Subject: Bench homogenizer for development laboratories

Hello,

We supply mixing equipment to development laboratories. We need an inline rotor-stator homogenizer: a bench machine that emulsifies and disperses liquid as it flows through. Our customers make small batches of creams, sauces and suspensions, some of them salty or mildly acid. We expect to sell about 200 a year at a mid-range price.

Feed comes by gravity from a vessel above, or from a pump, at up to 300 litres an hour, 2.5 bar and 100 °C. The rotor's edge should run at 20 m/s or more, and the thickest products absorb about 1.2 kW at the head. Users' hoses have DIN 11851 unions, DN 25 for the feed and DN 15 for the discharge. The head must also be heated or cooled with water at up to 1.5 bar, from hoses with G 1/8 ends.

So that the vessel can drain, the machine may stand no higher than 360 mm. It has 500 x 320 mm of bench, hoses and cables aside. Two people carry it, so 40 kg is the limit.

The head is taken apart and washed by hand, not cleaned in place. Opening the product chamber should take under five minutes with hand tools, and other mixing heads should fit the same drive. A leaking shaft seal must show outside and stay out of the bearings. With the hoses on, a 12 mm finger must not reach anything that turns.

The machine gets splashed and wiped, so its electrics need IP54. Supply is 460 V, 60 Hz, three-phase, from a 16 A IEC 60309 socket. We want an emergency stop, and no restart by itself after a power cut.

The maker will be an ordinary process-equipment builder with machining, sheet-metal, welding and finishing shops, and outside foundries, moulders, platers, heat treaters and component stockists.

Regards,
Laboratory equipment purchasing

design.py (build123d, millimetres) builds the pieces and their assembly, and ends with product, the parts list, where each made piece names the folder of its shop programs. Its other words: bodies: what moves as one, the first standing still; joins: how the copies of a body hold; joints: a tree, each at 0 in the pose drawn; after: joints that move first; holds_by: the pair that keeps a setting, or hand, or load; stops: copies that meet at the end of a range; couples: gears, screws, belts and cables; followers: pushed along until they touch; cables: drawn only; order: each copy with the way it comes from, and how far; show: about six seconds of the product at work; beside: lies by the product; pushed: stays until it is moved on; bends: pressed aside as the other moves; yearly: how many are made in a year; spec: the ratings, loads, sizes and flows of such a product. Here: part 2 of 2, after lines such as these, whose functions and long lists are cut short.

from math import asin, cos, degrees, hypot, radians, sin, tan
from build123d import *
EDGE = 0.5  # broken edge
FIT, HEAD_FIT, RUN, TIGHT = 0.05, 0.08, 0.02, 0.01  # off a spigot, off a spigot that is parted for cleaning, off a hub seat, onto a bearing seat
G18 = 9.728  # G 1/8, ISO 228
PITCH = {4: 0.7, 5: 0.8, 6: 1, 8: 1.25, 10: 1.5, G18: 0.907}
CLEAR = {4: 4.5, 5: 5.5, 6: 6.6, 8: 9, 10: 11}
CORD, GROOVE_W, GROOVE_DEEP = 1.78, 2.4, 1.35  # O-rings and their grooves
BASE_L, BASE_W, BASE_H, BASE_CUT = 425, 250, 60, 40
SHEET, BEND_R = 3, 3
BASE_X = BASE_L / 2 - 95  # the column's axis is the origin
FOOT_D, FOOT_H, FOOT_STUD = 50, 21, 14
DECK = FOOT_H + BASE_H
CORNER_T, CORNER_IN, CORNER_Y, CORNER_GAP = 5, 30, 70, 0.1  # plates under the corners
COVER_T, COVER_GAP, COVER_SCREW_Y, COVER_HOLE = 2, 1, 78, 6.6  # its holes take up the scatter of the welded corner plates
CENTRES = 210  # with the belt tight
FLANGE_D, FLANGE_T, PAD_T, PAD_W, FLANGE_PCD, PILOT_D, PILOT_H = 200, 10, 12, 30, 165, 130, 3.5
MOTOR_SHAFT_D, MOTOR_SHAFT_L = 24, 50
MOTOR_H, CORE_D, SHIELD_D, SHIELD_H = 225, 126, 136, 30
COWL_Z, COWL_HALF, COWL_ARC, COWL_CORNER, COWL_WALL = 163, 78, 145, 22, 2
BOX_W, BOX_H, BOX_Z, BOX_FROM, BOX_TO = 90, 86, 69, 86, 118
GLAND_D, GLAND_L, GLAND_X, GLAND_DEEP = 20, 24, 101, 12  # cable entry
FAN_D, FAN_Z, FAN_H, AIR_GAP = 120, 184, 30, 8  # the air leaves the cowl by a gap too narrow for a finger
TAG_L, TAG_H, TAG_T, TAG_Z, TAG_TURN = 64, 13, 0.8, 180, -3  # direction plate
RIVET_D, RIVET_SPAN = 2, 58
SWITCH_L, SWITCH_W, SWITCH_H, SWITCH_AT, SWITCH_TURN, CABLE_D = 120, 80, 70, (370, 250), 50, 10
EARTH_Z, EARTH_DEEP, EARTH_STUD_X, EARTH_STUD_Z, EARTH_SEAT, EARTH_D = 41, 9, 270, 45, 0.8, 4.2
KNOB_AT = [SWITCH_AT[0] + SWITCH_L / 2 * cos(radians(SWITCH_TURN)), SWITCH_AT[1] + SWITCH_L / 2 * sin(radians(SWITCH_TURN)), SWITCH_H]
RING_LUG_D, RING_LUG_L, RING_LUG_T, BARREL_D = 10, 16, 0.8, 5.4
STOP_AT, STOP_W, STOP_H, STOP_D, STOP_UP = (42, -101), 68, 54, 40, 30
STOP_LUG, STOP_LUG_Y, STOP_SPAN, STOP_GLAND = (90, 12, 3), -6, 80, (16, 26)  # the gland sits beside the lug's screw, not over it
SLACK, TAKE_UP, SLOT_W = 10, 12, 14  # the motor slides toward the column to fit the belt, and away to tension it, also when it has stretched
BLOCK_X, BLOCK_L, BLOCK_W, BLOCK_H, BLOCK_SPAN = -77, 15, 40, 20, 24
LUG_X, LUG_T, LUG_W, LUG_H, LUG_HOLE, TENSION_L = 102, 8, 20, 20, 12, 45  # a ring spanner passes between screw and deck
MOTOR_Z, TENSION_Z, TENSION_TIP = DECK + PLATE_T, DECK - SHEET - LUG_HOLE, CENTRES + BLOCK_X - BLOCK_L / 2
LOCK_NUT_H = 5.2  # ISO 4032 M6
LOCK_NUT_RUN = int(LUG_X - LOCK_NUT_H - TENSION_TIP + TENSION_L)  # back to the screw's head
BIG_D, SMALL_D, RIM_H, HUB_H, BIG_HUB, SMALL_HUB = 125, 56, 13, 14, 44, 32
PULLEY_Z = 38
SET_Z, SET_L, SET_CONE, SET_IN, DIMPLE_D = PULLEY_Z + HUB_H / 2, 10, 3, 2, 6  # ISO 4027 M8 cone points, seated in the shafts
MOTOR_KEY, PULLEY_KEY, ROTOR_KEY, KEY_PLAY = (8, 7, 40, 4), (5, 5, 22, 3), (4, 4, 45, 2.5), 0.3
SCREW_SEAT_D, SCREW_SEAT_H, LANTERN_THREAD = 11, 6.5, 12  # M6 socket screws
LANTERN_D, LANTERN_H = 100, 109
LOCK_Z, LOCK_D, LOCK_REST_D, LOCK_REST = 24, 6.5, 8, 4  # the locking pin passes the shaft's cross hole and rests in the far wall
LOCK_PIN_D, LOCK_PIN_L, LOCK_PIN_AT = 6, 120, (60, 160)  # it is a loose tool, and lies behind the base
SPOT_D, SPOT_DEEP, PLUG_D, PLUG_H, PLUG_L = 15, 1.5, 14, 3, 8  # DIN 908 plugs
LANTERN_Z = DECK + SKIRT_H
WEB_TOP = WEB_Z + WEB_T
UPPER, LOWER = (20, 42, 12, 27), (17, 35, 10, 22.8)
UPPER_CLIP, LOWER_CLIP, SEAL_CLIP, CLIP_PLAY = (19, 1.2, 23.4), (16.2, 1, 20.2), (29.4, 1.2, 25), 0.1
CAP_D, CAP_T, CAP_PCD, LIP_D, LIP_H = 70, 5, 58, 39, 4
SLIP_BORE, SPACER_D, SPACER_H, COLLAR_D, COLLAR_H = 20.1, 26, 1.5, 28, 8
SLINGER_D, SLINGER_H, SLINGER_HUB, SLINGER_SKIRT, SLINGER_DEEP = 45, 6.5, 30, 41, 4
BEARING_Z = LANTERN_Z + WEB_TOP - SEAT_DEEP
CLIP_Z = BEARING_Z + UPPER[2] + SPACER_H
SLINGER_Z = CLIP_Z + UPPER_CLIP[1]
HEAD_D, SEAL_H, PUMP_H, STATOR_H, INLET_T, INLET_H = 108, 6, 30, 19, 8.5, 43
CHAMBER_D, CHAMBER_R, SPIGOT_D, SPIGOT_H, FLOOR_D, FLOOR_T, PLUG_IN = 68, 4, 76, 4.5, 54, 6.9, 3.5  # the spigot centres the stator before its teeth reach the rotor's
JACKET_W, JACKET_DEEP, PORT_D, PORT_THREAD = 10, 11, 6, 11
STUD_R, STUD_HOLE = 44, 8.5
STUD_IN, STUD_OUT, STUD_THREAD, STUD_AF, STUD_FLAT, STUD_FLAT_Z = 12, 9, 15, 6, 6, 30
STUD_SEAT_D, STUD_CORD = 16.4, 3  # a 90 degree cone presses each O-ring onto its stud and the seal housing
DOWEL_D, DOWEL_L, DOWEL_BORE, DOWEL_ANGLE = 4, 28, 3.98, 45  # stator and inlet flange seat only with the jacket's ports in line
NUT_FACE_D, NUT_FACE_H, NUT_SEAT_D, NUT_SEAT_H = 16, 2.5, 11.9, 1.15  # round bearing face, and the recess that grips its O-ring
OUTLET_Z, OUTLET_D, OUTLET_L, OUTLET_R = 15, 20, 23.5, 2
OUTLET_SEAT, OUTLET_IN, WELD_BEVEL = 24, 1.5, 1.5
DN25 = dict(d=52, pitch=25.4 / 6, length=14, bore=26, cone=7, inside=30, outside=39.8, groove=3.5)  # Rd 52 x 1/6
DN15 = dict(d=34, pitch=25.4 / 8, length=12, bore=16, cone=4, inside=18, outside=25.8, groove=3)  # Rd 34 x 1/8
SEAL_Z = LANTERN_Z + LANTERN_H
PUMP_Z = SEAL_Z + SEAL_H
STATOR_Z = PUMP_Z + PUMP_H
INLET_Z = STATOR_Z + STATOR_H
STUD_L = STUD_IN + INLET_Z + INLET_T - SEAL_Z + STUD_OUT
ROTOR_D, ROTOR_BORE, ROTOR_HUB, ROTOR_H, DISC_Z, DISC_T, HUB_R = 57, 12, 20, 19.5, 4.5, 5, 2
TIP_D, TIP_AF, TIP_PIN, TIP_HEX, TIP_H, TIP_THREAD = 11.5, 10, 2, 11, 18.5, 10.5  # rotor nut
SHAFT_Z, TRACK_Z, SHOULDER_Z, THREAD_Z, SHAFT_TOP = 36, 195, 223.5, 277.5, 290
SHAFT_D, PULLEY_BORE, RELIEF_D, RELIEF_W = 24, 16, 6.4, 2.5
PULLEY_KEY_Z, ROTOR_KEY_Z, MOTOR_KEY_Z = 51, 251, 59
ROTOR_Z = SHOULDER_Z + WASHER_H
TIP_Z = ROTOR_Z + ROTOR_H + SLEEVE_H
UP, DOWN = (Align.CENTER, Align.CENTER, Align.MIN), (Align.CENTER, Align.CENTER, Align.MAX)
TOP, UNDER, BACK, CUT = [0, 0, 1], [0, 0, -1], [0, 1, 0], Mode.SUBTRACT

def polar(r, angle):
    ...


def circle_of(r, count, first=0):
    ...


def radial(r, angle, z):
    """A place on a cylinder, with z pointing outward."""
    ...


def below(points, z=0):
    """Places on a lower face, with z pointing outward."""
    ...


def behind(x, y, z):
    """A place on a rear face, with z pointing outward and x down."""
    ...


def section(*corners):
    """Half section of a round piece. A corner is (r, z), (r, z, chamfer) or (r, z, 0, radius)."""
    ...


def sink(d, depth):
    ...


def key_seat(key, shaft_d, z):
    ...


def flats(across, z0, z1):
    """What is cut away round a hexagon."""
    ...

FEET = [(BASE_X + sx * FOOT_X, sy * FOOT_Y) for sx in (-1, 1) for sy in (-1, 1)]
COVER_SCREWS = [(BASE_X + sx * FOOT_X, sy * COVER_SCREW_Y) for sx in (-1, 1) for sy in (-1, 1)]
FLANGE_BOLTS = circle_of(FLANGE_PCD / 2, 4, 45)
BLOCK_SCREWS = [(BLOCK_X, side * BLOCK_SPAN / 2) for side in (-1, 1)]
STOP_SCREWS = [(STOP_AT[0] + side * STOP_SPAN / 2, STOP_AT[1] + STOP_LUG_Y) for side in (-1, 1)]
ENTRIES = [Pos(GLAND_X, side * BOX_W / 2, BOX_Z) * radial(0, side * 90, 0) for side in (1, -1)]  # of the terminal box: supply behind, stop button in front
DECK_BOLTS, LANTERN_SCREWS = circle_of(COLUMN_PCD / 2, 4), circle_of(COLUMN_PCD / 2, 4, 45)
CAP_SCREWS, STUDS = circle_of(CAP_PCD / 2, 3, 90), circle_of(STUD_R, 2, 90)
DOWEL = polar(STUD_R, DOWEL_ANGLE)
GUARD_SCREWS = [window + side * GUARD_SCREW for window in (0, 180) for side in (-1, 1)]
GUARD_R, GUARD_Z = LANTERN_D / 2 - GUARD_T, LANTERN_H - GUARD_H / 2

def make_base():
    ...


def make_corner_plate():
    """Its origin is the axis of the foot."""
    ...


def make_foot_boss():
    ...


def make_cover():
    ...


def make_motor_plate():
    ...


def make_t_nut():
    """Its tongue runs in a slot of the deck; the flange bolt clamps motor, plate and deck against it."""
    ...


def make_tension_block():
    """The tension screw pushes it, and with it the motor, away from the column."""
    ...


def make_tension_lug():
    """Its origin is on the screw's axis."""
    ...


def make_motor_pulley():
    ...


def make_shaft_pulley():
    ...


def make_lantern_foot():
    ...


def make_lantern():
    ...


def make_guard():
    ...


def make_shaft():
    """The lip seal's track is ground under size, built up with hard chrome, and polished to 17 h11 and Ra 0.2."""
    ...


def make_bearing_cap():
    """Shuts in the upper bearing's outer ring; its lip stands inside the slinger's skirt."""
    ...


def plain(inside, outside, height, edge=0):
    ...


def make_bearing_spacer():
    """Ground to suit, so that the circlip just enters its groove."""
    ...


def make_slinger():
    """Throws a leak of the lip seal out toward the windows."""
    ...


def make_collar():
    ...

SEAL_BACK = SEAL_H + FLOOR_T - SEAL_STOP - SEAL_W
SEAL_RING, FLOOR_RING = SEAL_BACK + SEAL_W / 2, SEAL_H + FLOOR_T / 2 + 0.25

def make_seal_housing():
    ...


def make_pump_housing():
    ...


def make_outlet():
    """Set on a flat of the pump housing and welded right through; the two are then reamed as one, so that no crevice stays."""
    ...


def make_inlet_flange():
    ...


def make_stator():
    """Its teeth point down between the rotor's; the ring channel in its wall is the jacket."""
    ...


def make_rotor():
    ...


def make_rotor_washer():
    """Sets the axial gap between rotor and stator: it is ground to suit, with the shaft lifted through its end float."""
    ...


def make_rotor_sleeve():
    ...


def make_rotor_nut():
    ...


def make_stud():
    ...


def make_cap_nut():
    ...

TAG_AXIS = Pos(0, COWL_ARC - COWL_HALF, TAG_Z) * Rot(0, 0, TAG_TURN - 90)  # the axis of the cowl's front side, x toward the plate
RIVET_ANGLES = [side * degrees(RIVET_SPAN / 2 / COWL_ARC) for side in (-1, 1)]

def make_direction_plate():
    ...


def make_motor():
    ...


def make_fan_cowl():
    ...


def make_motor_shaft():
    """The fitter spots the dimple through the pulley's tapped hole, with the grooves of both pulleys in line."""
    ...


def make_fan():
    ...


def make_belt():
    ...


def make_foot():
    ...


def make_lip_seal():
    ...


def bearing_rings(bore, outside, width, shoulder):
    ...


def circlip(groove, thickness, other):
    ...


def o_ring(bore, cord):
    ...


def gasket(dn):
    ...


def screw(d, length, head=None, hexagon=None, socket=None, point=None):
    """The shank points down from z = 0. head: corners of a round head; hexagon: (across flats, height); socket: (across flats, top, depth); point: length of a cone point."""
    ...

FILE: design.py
def round_head(d, across, height, edge, length, key):
    return screw(d, length, [(d / 2, 0), (across / 2, 0), (across / 2, height, 0, edge), (0, height)], socket=key and (key, height, 0.6 * height))


def nut(d, across, height):
    with BuildPart() as part:
        Cylinder(0.6 * across, height, align=UP)
        add(flats(across, 0, height), mode=CUT)
        Hole(d / 2)
    return part.part

def make_gland():
    with BuildPart() as part:
        revolve(section((CABLE_D / 2, -9), (GLAND_D / 2, -9), (GLAND_D / 2, 0), (13.5, 0), (13.5, 16), (11, GLAND_L, 0, 2), (CABLE_D / 2, GLAND_L)), Axis.Z)
        add(flats(24, 0, GLAND_L), mode=CUT)
    return part.part


def make_switch_plug():
    """The cable enters at x = 0; at the far end is an IEC 60309 plug, 16 A, three phases and earth."""
    with BuildPart() as part:
        Box(SWITCH_L, SWITCH_W, SWITCH_H, align=(Align.MIN, Align.CENTER, Align.MIN))
        fillet(edges(), 6)
        with Locations(radial(0, 180, SWITCH_H / 2)):
            add(make_gland())
        with BuildSketch(Plane(radial(SWITCH_L, 0, SWITCH_H / 2))):
            Circle(49 / 2)
            Circle(42 / 2, mode=CUT)
            for at, pin in zip(circle_of(26.5 / 2, 4), (7, 5, 5, 5)):
                with Locations(at):
                    Circle(pin / 2)
        extrude(amount=37)
    return part.part


def make_switch_knob():
    with BuildPart() as part:
        Cylinder(20, 4, align=UP)
        Box(38, 10, 18, align=UP)
    return part.part


def make_stop_box():
    """Its lugs lie outside its seal."""
    with BuildPart() as part:
        Box(STOP_W, STOP_W, STOP_H, align=UP)
        fillet(edges().filter_by(Axis.Z), 4)
        with Locations((0, STOP_LUG_Y)):
            Box(*STOP_LUG, align=UP)
        with Locations([(side * STOP_SPAN / 2, STOP_LUG_Y) for side in (-1, 1)]):
            Hole(CLEAR[4] / 2)
        with Locations(Pos(0, STOP_GLAND[0]) * radial(STOP_W / 2, 0, STOP_GLAND[1])):
            add(make_gland())
    return part.part


def make_stop_button():
    with BuildPart() as part:
        revolve(section((0, 0), (15, 0), (15, 14), (STOP_D / 2, 14, EDGE), (STOP_D / 2, STOP_UP, 0, 6), (0, STOP_UP)), Axis.Z)
    return part.part


def make_ring_lug():
    with BuildPart() as part:
        Cylinder(RING_LUG_D / 2, RING_LUG_T, align=UP)
        Box(RING_LUG_L, BARREL_D - 1, RING_LUG_T, align=(Align.MIN, Align.CENTER, Align.MIN))
        with Locations(radial(RING_LUG_L, 0, BARREL_D / 2)):
            Cylinder(BARREL_D / 2, RING_LUG_L / 2, align=DOWN)
            sink(EARTH_D, RING_LUG_L / 2)
        Hole(5.3 / 2)
    return part.part


if __name__ == "__main__":
    motor = Pos(CENTRES, 0, MOTOR_Z)
    terminal, earth = motor * behind(GLAND_X, BOX_W / 2, EARTH_Z), behind(EARTH_STUD_X, BASE_W / 2 + EARTH_SEAT, EARTH_STUD_Z) * Rot(0, 0, 180)
    outlet = radial(HEAD_D / 2 - OUTLET_IN, 180, PUMP_Z + OUTLET_Z)
    upper_inner, upper_outer = bearing_rings(*UPPER)
    lower_inner, lower_outer = bearing_rings(*LOWER)
    corner_plate, foot_boss, foot, t_nut, guard, stud, cap_nut = make_corner_plate(), make_foot_boss(), make_foot(), make_t_nut(), make_guard(), make_stud(), make_cap_nut()
    flange_bolt, deck_bolt, cap_screw = screw(10, 30, hexagon=(16, 6.4)), screw(8, 16, hexagon=(13, 5.3)), screw(5, 12, hexagon=(8, 3.5))
    lantern_screw, cover_screw, guard_screw = round_head(6, 10, 6, 0.6, 20, 5), round_head(5, 9.5, 2.75, 2.3, 8, 3), round_head(4, 7.6, 2.2, 1.9, 8, 2.5)
    block_screw = screw(6, 16, [(3, -3.72), (6.72, 0), (0, 0)], socket=(4, 0, 2.6))
    set_screw, rivet = screw(8, SET_L, socket=(4, 0, 3.1), point=SET_CONE), round_head(RIVET_D, 4, 1.4, 1.3, 4, None)
    plug = screw(G18, PLUG_L, [(G18 / 2, 0), (PLUG_D / 2, 0), (PLUG_D / 2, PLUG_H, EDGE), (0, PLUG_H)], socket=(5, PLUG_H, 5))
    inner_ring, outer_ring, stud_ring, nut_ring = o_ring(69.57, CORD), o_ring(101.32, CORD), o_ring(8, STUD_CORD), o_ring(9, 1.5)
    assembly = Compound(children=[
        Pos(0, 0, DECK) * make_base(),  # Base-1
        *[Pos(x, y, FOOT_H + CORNER_T / 2) * Rot(180 * (y < 0), 180 * (x < BASE_X), 0) * corner_plate for x, y in FEET],  # Corner plate
        *[Pos(x, y, FOOT_H + CORNER_T) * foot_boss for x, y in FEET],  # Foot boss
        *[Pos(x, y) * foot for x, y in FEET],  # Foot
        Pos(0, 0, FOOT_H - COVER_T) * make_cover(),  # Cover-1
        *[place * cover_screw for place in below(COVER_SCREWS, FOOT_H - COVER_T)],  # Cover screw
        radial(LUG_X, 0, TENSION_Z) * make_tension_lug(),  # Tension lug-1
        radial(TENSION_L - TENSION_TIP, 180, TENSION_Z) * screw(6, TENSION_L, hexagon=(10, 4)),  # Tension screw-1
        radial(-LUG_X, 180, TENSION_Z) * nut(6, 10, LOCK_NUT_H),  # Lock nut-1
        Pos(CENTRES, 0, DECK) * make_motor_plate(),  # Motor plate-1
        Pos(CENTRES + BLOCK_X, 0, DECK) * make_tension_block(),  # Tension block-1
        *[motor * Pos(x, y) * block_screw for x, y in BLOCK_SCREWS],  # Block screw
        *[Pos(CENTRES + x, y, DECK - SHEET) * t_nut for x, y in FLANGE_BOLTS],  # T-nut
        *[motor * Pos(x, y, PAD_T) * flange_bolt for x, y in FLANGE_BOLTS],  # Flange bolt
        motor * make_motor(),  # Motor-1
        motor * make_fan_cowl(),  # Fan cowl-1
        motor * make_motor_shaft(),  # Motor shaft-1
        motor * Pos(0, 0, FAN_Z) * make_fan(),  # Motor fan-1
        *[motor * place * make_gland() for place in ENTRIES],  # Cable gland
        Pos(*SWITCH_AT) * Rot(0, 0, SWITCH_TURN) * make_switch_plug(),  # Switch plug-1
        Pos(*KNOB_AT) * Rot(0, 0, SWITCH_TURN) * make_switch_knob(),  # Switch knob-1
        Pos(*STOP_AT, DECK) * make_stop_box(),  # Stop box-1
        Pos(*STOP_AT, DECK + STOP_H) * make_stop_button(),  # Stop button-1
        *[Pos(x, y, DECK + STOP_LUG[2]) * round_head(4, 7.6, 2.2, 1.9, 10, 2.5) for x, y in STOP_SCREWS],  # Stop screw

        *[place * nut(4, 7, 3.2) for place in below(STOP_SCREWS, DECK - SHEET)],  # Stop nut
        *[place * make_ring_lug() for place in (terminal, earth)],  # Earth lug
        terminal * Pos(0, 0, RING_LUG_T) * screw(5, 8, hexagon=(8, 3.5)),  # Earth screw-1
        earth * Rot(180, 0, 0) * round_head(5, 6.5, EARTH_SEAT, 0, 8, None),  # Earth stud-1
        earth * Pos(0, 0, RING_LUG_T) * nut(5, 8, 4.7),  # Earth nut-1
        motor * TAG_AXIS * make_direction_plate(),  # Direction plate-1
        *[motor * TAG_AXIS * radial(COWL_ARC + TAG_T, angle, 0) * rivet for angle in RIVET_ANGLES],  # Drive rivet
        Pos(CENTRES, 0, MOTOR_KEY_Z) * key_seat(MOTOR_KEY, MOTOR_SHAFT_D, 0),  # Motor key-1
        Pos(CENTRES, 0, PULLEY_Z) * make_motor_pulley(),  # Motor pulley-1
        Pos(0, 0, PULLEY_KEY_Z) * key_seat(PULLEY_KEY, PULLEY_BORE, 0),  # Pulley key-1
        Pos(0, 0, PULLEY_Z) * make_shaft_pulley(),  # Shaft pulley-1
        *[Pos(x, 0) * radial(d / 2 - SET_IN + SET_L, 180, SET_Z) * set_screw for x, d in ((CENTRES, MOTOR_SHAFT_D), (0, PULLEY_BORE))],  # Set screw
        Pos(0, 0, PULLEY_Z) * make_belt(),  # Belt-1
        Pos(0, 0, DECK) * make_lantern_foot(),  # Lantern foot-1
        *[place * deck_bolt for place in below(DECK_BOLTS, DECK - SHEET)],  # Deck bolt
        *[place * lantern_screw for place in below(LANTERN_SCREWS, DECK + SCREW_SEAT_H)],  # Lantern screw
        Pos(0, 0, LANTERN_Z) * make_lantern(),  # Lantern-1
        *[Pos(0, 0, LANTERN_Z + GUARD_Z) * Rot(0, 0, angle) * guard for angle in (0, 180)],  # Guard
        *[radial(LANTERN_D / 2, angle, LANTERN_Z + GUARD_Z) * guard_screw for angle in GUARD_SCREWS],  # Guard screw
        Pos(0, 0, SHAFT_Z) * make_shaft(),  # Shaft-1
        Pos(0, 0, DECK - LOWER[2]) * lower_inner,  # Lower inner ring-1
        Pos(0, 0, DECK - LOWER[2]) * lower_outer,  # Lower outer ring-1
        Pos(0, 0, DECK - LOWER[2] - LOWER_CLIP[1]) * circlip(*LOWER_CLIP),  # Lower circlip-1
        Pos(0, 0, BEARING_Z) * upper_inner,  # Upper inner ring-1
        Pos(0, 0, BEARING_Z) * upper_outer,  # Upper outer ring-1
        Pos(0, 0, BEARING_Z + UPPER[2]) * make_bearing_spacer(),  # Bearing spacer-1
        Pos(0, 0, CLIP_Z) * circlip(*UPPER_CLIP),  # Upper circlip-1
        Pos(0, 0, LANTERN_Z + WEB_TOP) * make_bearing_cap(),  # Bearing cap-1

        *[Pos(x, y, LANTERN_Z + WEB_TOP + CAP_T) * cap_screw for x, y in CAP_SCREWS],  # Cap screw
        Pos(0, 0, SLINGER_Z) * make_slinger(),  # Slinger-1
        Pos(0, 0, SLINGER_Z + SLINGER_H / 2) * o_ring(20, 1.8),  # Slinger O-ring-1
        Pos(0, 0, SLINGER_Z + SLINGER_H) * make_collar(),  # Collar-1
        radial((UPPER[0] + TIGHT) / 2 + 4, 180, SLINGER_Z + SLINGER_H + COLLAR_H / 2) * screw(4, 4, socket=(2, 0, 1.5)),  # Collar screw-1
        *[Pos(x, y, SEAL_Z - STUD_IN) * stud for x, y in STUDS],  # Stud
        Pos(0, 0, SEAL_Z) * make_seal_housing(),  # Seal housing-1
        Pos(0, 0, SEAL_Z + SEAL_BACK) * make_lip_seal(),  # Lip seal-1
        Pos(0, 0, SEAL_Z + SEAL_BACK - SEAL_CLIP[1]) * circlip(*SEAL_CLIP),  # Seal circlip-1
        Pos(0, 0, SEAL_Z + SEAL_RING) * o_ring(28, 1.8),  # Seal O-ring-1
        Pos(0, 0, SEAL_Z + FLOOR_RING) * o_ring(50.52, CORD),  # Floor O-ring-1
        *[Pos(x, y, PUMP_Z + STUD_CORD / 2) * stud_ring for x, y in STUDS],  # Stud O-ring
        Pos(0, 0, PUMP_Z) * make_pump_housing(),  # Pump housing-1
        outlet * make_outlet(),  # Outlet-1
        outlet * Pos(0, 0, OUTLET_L - DN15["cone"] - DN15["groove"]) * gasket(DN15),  # Outlet gasket-1
        *[Pos(0, 0, z - SPIGOT_H - GROOVE_DEEP / 2) * inner_ring for z in (STATOR_Z, INLET_Z)],  # Chamber O-ring
        *[Pos(0, 0, z - GROOVE_DEEP / 2) * outer_ring for z in (STATOR_Z, INLET_Z)],  # Jacket O-ring
        Pos(0, 0, SHOULDER_Z) * make_rotor_washer(),  # Rotor washer-1
        Pos(0, 0, ROTOR_KEY_Z) * key_seat(ROTOR_KEY, ROTOR_BORE, 0),  # Rotor key-1
        Pos(0, 0, ROTOR_Z) * make_rotor(),  # Rotor-1
        Pos(0, 0, ROTOR_Z + ROTOR_H) * make_rotor_sleeve(),  # Rotor sleeve-1
        Pos(0, 0, TIP_Z) * make_rotor_nut(),  # Rotor nut-1
        Pos(0, 0, STATOR_Z) * make_stator(),  # Stator-1
        Pos(*DOWEL, STATOR_Z + (STATOR_H - DOWEL_L) / 2) * plain(0, DOWEL_D, DOWEL_L, 0.4),  # Dowel-1
        Pos(0, 0, INLET_Z) * make_inlet_flange(),  # Inlet flange-1
        Pos(0, 0, INLET_Z + INLET_H - DN25["cone"] - DN25["groove"]) * gasket(DN25),  # Inlet gasket-1
        *[Pos(x, y, INLET_Z + INLET_T + NUT_SEAT_H / 2) * nut_ring for x, y in STUDS],  # Nut O-ring
        *[Pos(x, y, INLET_Z + INLET_T) * cap_nut for x, y in STUDS],  # Cap nut
        Pos(-STUD_R, 0, INLET_Z + INLET_T) * plug,  # Plug-1
        radial(HEAD_D / 2 - SPOT_DEEP, 0, PUMP_Z + OUTLET_Z) * plug,  # Plug-2
        radial(LANTERN_D / 2 - SPOT_DEEP, 180, LANTERN_Z + LOCK_Z) * plug,  # Plug-3
        Pos(*LOCK_PIN_AT) * radial(0, 0, LOCK_PIN_D / 2) * plain(0, LOCK_PIN_D, LOCK_PIN_L, EDGE),  # Locking pin-1
    ])


def made(name, material="stainless steel 316", finish="stainless steel", **more):
    return {name: {"folder": name.lower().replace(" ", "_").replace("-", "_"), "material": material, "finish": finish, **more}}


def thread(male, d, z0, z1, at=(0, 0)):
    return {"male": male, "d": d, "pitch": PITCH.get(d, 1.5), "from": [*at, z0], "to": [*at, z1]}


def rubber(name, **more):
    return {"bought": name, "material": "rubber FKM", "finish": "black rubber", **more}


def steel(name, **more):
    return {"bought": name, "material": "stainless steel 316", "finish": "stainless steel", **more}


def copies(name, count):
    return [f"{name}-{i + 1}" for i in range(count)]


def put(names, way=None, travel=None, **more):
    return {"put": [names] if isinstance(names, str) else names, **({"from": way, "travel": travel} if way else {}), **more}


MOTOR = "three-phase flange motor 1.5 kW 230/460 V 60 Hz 3520 rpm IP55, IEC FF165, with inner and outer earth terminals and an M20 cable entry on either side of the terminal box"
SWITCH = "motor-protection switch plug 16 A 3P+E 460 V IP54, with short-circuit trip, overload trip 2.5 to 4 A, undervoltage release wired out for a stop button, and emergency-off knob"
STOP = "boxed emergency-stop button IP65, latching, with one positively opening contact 600 V, M20 cable gland and outside fixing lugs"
BLUE = "#4a78b5 paint"
DRAWN, LOW_CARBON = "cold-drawn to ASTM A276 condition B, yield 550 MPa or more", "certified 316L, for welding"  # what the bar is ordered as
GLAND_AT, SWITCH_WAY = Vector(CENTRES + GLAND_X, BOX_W / 2, MOTOR_Z + BOX_Z), Vector(polar(1, SWITCH_TURN))
SCREW_AT, OUTWARD, TURNS = [LUG_X, 0, TENSION_Z], [1, 0, 0], 360 / PITCH[6]  # degrees of the tension screw for one millimetre
product = {
    "name": "Laboratory inline rotor-stator disperser",
    "yearly": 200,
    "pieces": {
        **{name: piece for part in ("Base", "Corner plate", "Foot boss", "Cover", "Motor plate", "T-nut", "Tension block", "Tension lug", "Direction plate")
           for name, piece in made(part, "stainless steel 304").items()},
        **{name: piece for part in ("Lantern foot", "Guard", "Bearing cap", "Bearing spacer", "Slinger", "Collar", "Seal housing", "Stator",
                                    "Inlet flange", "Rotor", "Rotor washer", "Rotor sleeve") for name, piece in made(part).items()},
        **made("Pump housing", condition=LOW_CARBON),
        **made("Outlet", condition=LOW_CARBON),
        **made("Motor pulley", "aluminium 6061-T6", "aluminium"),
        **made("Shaft pulley", "aluminium 6061-T6", "aluminium"),
        **made("Lantern", threads=[thread(False, 8, LANTERN_H, LANTERN_H - STUD_IN - 2, at) for at in STUDS]),
        **made("Shaft", condition=DRAWN, threads=[thread(True, 8, SHAFT_TOP - SHAFT_Z, THREAD_Z + RELIEF_W - SHAFT_Z)]),
        **made("Stud", condition=DRAWN, threads=[thread(True, 8, 0, STUD_THREAD), thread(True, 8, STUD_L, STUD_L - STUD_THREAD)]),
        **made("Cap nut", condition=DRAWN, threads=[thread(False, 8, NUT_SEAT_H, STUD_OUT + 2)]),
        **made("Rotor nut", condition=DRAWN, threads=[thread(False, 8, -TIP_PIN, TIP_THREAD)]),
        "Motor": {"bought": MOTOR, "material": "aluminium A380", "finish": BLUE, "grams": 13500,
                  "threads": [{"male": False, "d": d, "pitch": pitch, "from": [GLAND_X, side * BOX_W / 2, z], "to": [GLAND_X, side * (BOX_W / 2 - deep), z]}
                              for side, d, pitch, z, deep in ((1, GLAND_D, 1.5, BOX_Z, GLAND_DEEP), (-1, GLAND_D, 1.5, BOX_Z, GLAND_DEEP), (1, 5, PITCH[5], EARTH_Z, EARTH_DEEP))]},
        "Fan cowl": {"bought": MOTOR, "material": "steel DC01", "finish": BLUE, "grams": 400},
        "Motor shaft": {"bought": MOTOR, "material": "steel C45", "finish": "steel", "grams": 900},
        "Motor fan": {"bought": MOTOR, "material": "PP", "finish": "black plastic", "grams": 80},
        "Cable gland": {"bought": "cable gland M20 x 1.5 IP68 with strain relief", "material": "PA6", "finish": "grey plastic", "threads": [thread(True, GLAND_D, 0, -9)]},
        "Switch plug": {"bought": SWITCH, "material": "PA6", "finish": "grey plastic", "grams": 750},
        "Switch knob": {"bought": SWITCH, "material": "PA6", "finish": "red plastic", "grams": 15},
        "Stop box": {"bought": STOP, "material": "PA6", "finish": "#e0b000 plastic", "grams": 180},
        "Stop button": {"bought": STOP, "material": "PA6", "finish": "red plastic", "grams": 15},
        "Earth lug": {"bought": "crimp ring terminal M5 for a 4 mm2 earth lead", "material": "copper", "finish": "tin"},
        "Earth stud": steel("weld stud ISO 13918 PT M5 x 8", threads=[thread(True, 5, 0, -8)]),
        "Foot": {"bought": "rubber levelling foot 50 x 21 with self-locking steel stud M8 x 14", "material": "rubber NBR", "finish": "#a9aaa5 plastic",
                 "threads": [thread(True, 8, FOOT_H, FOOT_H + FOOT_STUD)]},
        "Belt": {"bought": "ribbed belt 4 PJ 711", "material": "rubber CR", "finish": "black rubber"},
        **{f"{where} {which} ring": {"bought": f"BEARING {size}"} for where, size in (("Upper", 6004), ("Lower", 6003)) for which in ("inner", "outer")},
        "Upper circlip": steel("circlip DIN 471 20 x 1.2", flexible=True),
        "Lower circlip": steel("circlip DIN 471 17 x 1", flexible=True),
        "Seal circlip": steel("circlip DIN 472 28 x 1.2", flexible=True),
        "Motor key": steel("parallel key DIN 6885 A 8 x 7 x 40"),
        "Pulley key": steel("parallel key DIN 6885 A 5 x 5 x 22"),
        "Rotor key": steel("parallel key DIN 6885 A 4 x 4 x 45"),
        "Plug": steel("socket plug DIN 908 G1/8 with thread sealant", threads=[thread(True, G18, 0, -PLUG_L)]),
        "Drive rivet": steel("round head grooved pin ISO 8746 2 x 4"),
        "Lip seal": {"bought": "PTFE rotary lip seal 17 x 28 x 7", "material": "PTFE", "finish": "dark grey plastic"},
        "Inlet gasket": rubber("gasket DIN 11851 DN 25 FKM"),
        "Outlet gasket": rubber("gasket DIN 11851 DN 15 FKM"),
        **{f"{name} O-ring": rubber(f"ORING {size}") for name, size in (("Slinger", "20x1.8"), ("Seal", "28x1.8"), ("Floor", "50.52x1.78"), ("Stud", "8x3"),
                                                                         ("Chamber", "69.57x1.78"), ("Jacket", "101.32x1.78"), ("Nut", "9x1.5"))},
        "Dowel": steel("ISO2338 4x28"),
        "Locking pin": {"bought": "hardened and ground stainless rod 6 h6 x 120, 52 HRC", "material": "stainless steel 420", "finish": "stainless steel"},
        "Set screw": steel("cone-point set screw ISO 4027 M8 x 10 with locking patch", threads=[thread(True, 8, 0, SET_CONE - SET_L)]),
        "Tension screw": steel("ISO4017 M6x45"),
        "Lock nut": steel("ISO4032 M6"),
        "Stop nut": steel("ISO4032 M4"),
        **{name: steel(f"{size} with locking patch") for name, size in (
            ("Flange bolt", "ISO4017 M10x30"), ("Deck bolt", "ISO4017 M8x16"), ("Cap screw", "ISO4017 M5x12"), ("Lantern screw", "ISO4762 M6x20"), ("Block screw", "ISO10642 M6x16"),
            ("Cover screw", "ISO7380 M5x8"), ("Guard screw", "ISO7380 M4x8"), ("Stop screw", "ISO7380 M4x10"), ("Collar screw", "ISO4026 M4x4"),
            ("Earth screw", "ISO4017 M5x8"), ("Earth nut", "ISO4032 M5"))},
    },
    "bodies": {
        "frame": ["Base-1"],
        "knob": ["Switch knob-1"],
        "tension screw": ["Tension screw-1"],
        "lock nut": ["Lock nut-1"],
        "carriage": ["Motor plate-1", "Tension block-1", *copies("Block screw", 2), *copies("T-nut", 4), *copies("Flange bolt", 4), "Motor-1", "Fan cowl-1", *copies("Cable gland", 2),
                     "Direction plate-1", *copies("Drive rivet", 2), "Earth lug-1", "Earth screw-1"],
        "motor shaft": ["Motor shaft-1", "Motor fan-1", "Motor key-1", "Motor pulley-1", "Set screw-1"],
        "spindle": ["Shaft-1", "Shaft pulley-1", "Pulley key-1", "Set screw-2", "Lower inner ring-1", "Lower circlip-1", "Upper inner ring-1", "Bearing spacer-1", "Upper circlip-1",
                    "Slinger-1", "Slinger O-ring-1", "Collar-1", "Collar screw-1", "Rotor washer-1", "Rotor key-1", "Rotor-1", "Rotor sleeve-1", "Rotor nut-1"],
    },
    # The earth stud is stud-welded; the other welds and the base's own corner seams are TIG.
    # Torques: rotor nut 17 N m, cap nuts 12 N m, flange bolts 15 N m, which the motor's flange bears without washers.
    # The rotor nut and the studs' lower ends also take removable threadlocker, which no join names
    "joins": [
        *[[plate, "Base-1", "weld"] for plate in copies("Corner plate", 4)],
        *[[boss, plate, "weld"] for boss, plate in zip(copies("Foot boss", 4), copies("Corner plate", 4))],
        ["Tension lug-1", "Base-1", "weld"], ["Earth stud-1", "Base-1", "weld"], ["Outlet-1", "Pump housing-1", "weld"],
        ["Upper inner ring-1", "Shaft-1", "press"], ["Lower inner ring-1", "Shaft-1", "press"], ["Lip seal-1", "Seal housing-1", "press"], ["Dowel-1", "Stator-1", "press"],
        ["Upper circlip-1", "Shaft-1", "snap"], ["Lower circlip-1", "Shaft-1", "snap"], ["Seal circlip-1", "Seal housing-1", "snap"],
        ["Inlet gasket-1", "Inlet flange-1", "press"], ["Outlet gasket-1", "Outlet-1", "press"],
        *[[rivet, "Fan cowl-1", "press"] for rivet in copies("Drive rivet", 2)],
    ],
    "joints": [  # each foot also screws out 5 mm to level the base, which tilts the whole machine; the feet stand as part of the frame
        {"name": "switch", "type": "hinge", "on": "frame", "moves": "knob", "at": KNOB_AT, "axis": UNDER, "range": [0, 90], "holds_by": ["Switch knob-1", "Switch plug-1"]},
        # Backed out further, the tension screw leaves the block and at last its lug; its range is the carriage's
        {"name": "tension screw", "type": "screw", "on": "frame", "moves": "tension screw", "at": SCREW_AT, "axis": OUTWARD, "pitch": PITCH[6],
         "range": [-SLACK * TURNS, TAKE_UP * TURNS], "after": {"lock nut": -LOCK_NUT_RUN * TURNS}, "holds_by": ["Lock nut-1", "Tension lug-1"]},
        {"name": "lock nut", "type": "screw", "on": "tension screw", "moves": "lock nut", "at": SCREW_AT, "axis": OUTWARD, "pitch": PITCH[6], "range": [-LOCK_NUT_RUN * TURNS, 0]},
        # The four flange bolts are slackened before the carriage slides, and then clamp it again; they have no joints of their own
        {"name": "tension", "type": "slide", "on": "frame", "moves": "carriage", "at": [CENTRES, 0, DECK], "axis": OUTWARD, "range": [-SLACK, TAKE_UP], "holds_by": ["T-nut-1", "Base-1"]},
        {"name": "motor", "type": "hinge", "on": "carriage", "moves": "motor shaft", "at": [CENTRES, 0, MOTOR_Z], "axis": TOP},
        {"name": "rotor", "type": "hinge", "on": "frame", "moves": "spindle", "at": [0, 0, BEARING_Z], "axis": TOP},
    ],
    "couples": [{"follows": "rotor", "drive": "motor", "between": ["Shaft pulley-1", "Motor pulley-1"], "belt": "Belt-1"}],
    "stops": [{"joint": "tension", "at": end, "between": ["T-nut-1", "Base-1"]} for end in (-SLACK, TAKE_UP)],
    "followers": [{"joint": "tension", "between": ["Tension block-1", "Tension screw-1"], "pushed": True}],  # the belt pulls the block back after the screw
    "bends": [["Belt-1", "Motor pulley-1"]],

    "cables": [
        {"d": CABLE_D, "finish": "black rubber", "through": [  # three phases, earth and the stop button's loop, 7 x 1.5 mm2
            *[["carriage", list(GLAND_AT + Vector(BACK) * along), BACK] for along in (0, GLAND_L)], ["frame", [GLAND_AT.X + 5, BASE_W / 2 + 25, DECK + 20], [0.1, 0.7, -1]],
            *[["frame", list(Vector(*SWITCH_AT, SWITCH_H / 2) - SWITCH_WAY * along), list(SWITCH_WAY)] for along in (GLAND_L, 0)]]},
        {"d": CABLE_D, "finish": "black rubber", "through": [  # the stop button's loop, 2 x 1.5 mm2, joined to the supply cable in the terminal box
            *[["frame", [STOP_AT[0] + STOP_W / 2 + along, STOP_AT[1] + STOP_GLAND[0], DECK + STOP_GLAND[1]], OUTWARD] for along in (0, GLAND_L)],
            ["frame", [CENTRES - 10, 13 - BASE_W / 2, DECK + 34], [1, 0, 0.1]],
            *[["carriage", [GLAND_AT.X, -BOX_W / 2 - along, GLAND_AT.Z], BACK] for along in (GLAND_L, 0)]]},
        {"d": EARTH_D, "finish": "#7fae2a plastic", "through": [  # earth lead of base and column, 4 mm2
            ["carriage", [GLAND_AT.X, (BOX_W + BARREL_D) / 2, MOTOR_Z + EARTH_Z - RING_LUG_L + 4], UNDER], ["frame", [GLAND_AT.X - 15, BASE_W / 2 - 20, DECK + 20], [-0.4, 1, 0]],
            ["frame", [EARTH_STUD_X + 5, BASE_W / 2 + 10, DECK + 5], [-0.2, 0.1, -1]],
            ["frame", [EARTH_STUD_X, BASE_W / 2 + EARTH_SEAT + BARREL_D / 2, EARTH_STUD_Z + RING_LUG_L - 4], UNDER]]}],
    "order": [
        put("Base-1"),
        *[step for i in range(1, 5) for step in ({"group": f"corner {i}", "steps": [put(f"Corner plate-{i}"), put(f"Foot boss-{i}", TOP, 20)]}, put(f"@corner {i}", UNDER, 30))],
        put("Tension lug-1", UNDER, 70), put("Earth stud-1", BACK, 10),
        {"group": "tensioner", "steps": [put("Tension screw-1"), put("Lock nut-1", [1, 0, 0], TENSION_L)]},
        put("@tensioner", path=[[-30, 0, 0], [0, 0, -70]]),
        {"group": "spindle", "steps": [
            put("Shaft-1"), put(["Upper inner ring-1", "Upper outer ring-1"], TOP, 130), put("Bearing spacer-1", TOP, 120), put("Upper circlip-1", TOP, 120),
            put(["Lower inner ring-1", "Lower outer ring-1"], UNDER, 50), put("Lower circlip-1", UNDER, 40)]},
        {"group": "slinger", "steps": [put("Slinger-1"), put("Slinger O-ring-1", TOP, 10)]},
        {"group": "column", "steps": [
            put("Lantern-1"), put("@spindle", TOP, 180), put("Bearing cap-1", TOP, 120), put(copies("Cap screw", 3), TOP, 50), put("@slinger", TOP, 120), put("Collar-1", TOP, 110),
            put("Collar screw-1", [-1, 0, 0], 45), put("Lantern foot-1", UNDER, 70), put(copies("Lantern screw", 4), UNDER, 80)]},
        put("@column", TOP, 60), put(copies("Deck bolt", 4), UNDER, 80),
        put("Pulley key-1", path=[[10, 0, 0], [0, 0, -50]]), put("Shaft pulley-1", UNDER, 50), put("Set screw-2", path=[[-15, 0, 0], [0, 0, -40]]),
        {"group": "plate", "steps": [put("Motor plate-1"), put("Tension block-1", UNDER, 10), put(copies("Block screw", 2), TOP, 20)]},
        put("@plate", TOP, 30),
        {"group": "motor", "steps": [
            put(["Motor-1", "Fan cowl-1", "Motor shaft-1", "Motor fan-1"]), put("Cable gland-1", BACK, 20), put("Cable gland-2", [0, -1, 0], 20), put("Direction plate-1", [0, -1, 0], 10),
            *[put(f"Drive rivet-{i + 1}", [*polar(1, TAG_TURN - 90 + angle), 0], 10) for i, angle in enumerate(RIVET_ANGLES)], put("Motor key-1", [1, 0, 0], 10)]},
        put("@motor", TOP, 60),
        *[put(f"Flange bolt-{i + 1}", path=[[0, 0, 40], [x, y, 0]]) for i, (x, y) in enumerate(FLANGE_BOLTS)],
        put(copies("T-nut", 4), UNDER, 70),
        put("Motor pulley-1", UNDER, 50), put("Set screw-1", path=[[-15, 0, 0], [0, 0, -40]]),
        put("Belt-1", in_place="wound"),  # it is endless: slipped over the pulleys with the carriage slid back, then tensioned
        put(["Stop box-1", "Stop button-1"], TOP, 60), put(copies("Stop screw", 2), TOP, 20), put(copies("Stop nut", 2), UNDER, 70),
        put("Cover-1", UNDER, 10), put(copies("Cover screw", 4), UNDER, 15), put(copies("Foot", 4), UNDER, 20),
        put("Guard-1", [1, 0, 0], 30), put("Guard-2", [-1, 0, 0], 30),
        *[put(f"Guard screw-{i + 1}", [*polar(1, angle), 0], 15) for i, angle in enumerate(GUARD_SCREWS)],
        put(copies("Stud", 2), TOP, 100),
        {"group": "seal", "steps": [put("Seal housing-1"), put("Seal O-ring-1", UNDER, 15), put("Lip seal-1", UNDER, 20), put("Seal circlip-1", UNDER, 15), put("Floor O-ring-1", TOP, 10)]},
        put("@seal", TOP, 90), put(copies("Stud O-ring", 2), TOP, 80),
        {"group": "pump", "steps": [put("Pump housing-1"), put("Outlet-1", [-1, 0, 0], 10), put("Outlet gasket-1", [-1, 0, 0], 10), put(["Chamber O-ring-1", "Jacket O-ring-1"], TOP, 10)]},
        put("@pump", TOP, 85),
        put("Rotor washer-1", TOP, 70), put("Rotor key-1", path=[[8, 0, 0], [0, 0, 70]]), put("Rotor-1", TOP, 70), put("Rotor sleeve-1", TOP, 50), put("Rotor nut-1", TOP, 15),
        {"group": "stator", "steps": [put("Stator-1"), put("Dowel-1", TOP, 30)]},
        put("@stator", TOP, 70), put(["Chamber O-ring-2", "Jacket O-ring-2"], TOP, 50), put("Inlet flange-1", TOP, 50), put("Inlet gasket-1", TOP, 15),
        *[step for i in (1, 2) for step in ({"group": f"nut {i}", "steps": [put(f"Cap nut-{i}"), put(f"Nut O-ring-{i}", UNDER, 10)]}, put(f"@nut {i}", TOP, 40))],
        put("Plug-1", TOP, 45), put("Plug-2", [1, 0, 0], 15), put("Plug-3", [-1, 0, 0], 15),
        put(copies("Earth lug", 2), BACK, 15), put(["Earth screw-1", "Earth nut-1"], BACK, 15), put(["Switch plug-1", "Switch knob-1"], TOP, 20), put("Locking pin-1", TOP, 20),
    ],
    "beside": ["Locking pin-1"],
    "show": [{"move": {"switch": 90}, "seconds": 0.5}, {"move": {"motor": 180}, "seconds": 1}, {"move": {"motor": 1440}, "seconds": 4.5, "steady": True}],

    "spec": {
        "volts": 460, "watts": 1500, "ip": 55, "grams": 36000,
        "size": [None, None, MOTOR_Z + MOTOR_H],
        "mates": [["Inlet flange-1", "G1/8"], ["Pump housing-1", "G1/8"]],
        "work": [{"drive": "motor", "by": "motor", "out": "rotor", "travel": round(360 * BIG_D / SMALL_D), "newtons": 1500, "rated": 4100}],
        "loads": [{"in": "Pump housing-1", "bar": 3}, {"in": "Stator-1", "bar": 3}, {"joint": "motor", "newton_metres": 4.1}, {"joint": "rotor", "newton_metres": 1.8}],
        "flows": [{"of": "water", "bar": 3, "in": [DN25["bore"] / 2 - 3, 0, INLET_Z + INLET_H - DN25["cone"] - 2], "out": [OUTLET_IN - HEAD_D / 2 - OUTLET_L / 2, 0, PUMP_Z + OUTLET_Z]},
                  {"of": "water", "bar": 2, "in": [STUD_R, 0, STATOR_Z - PORT_D], "out": [-STUD_R, 0, INLET_Z - PORT_D / 2]}],  # product; jacket, with hoses in place of its two plugs
    },
}
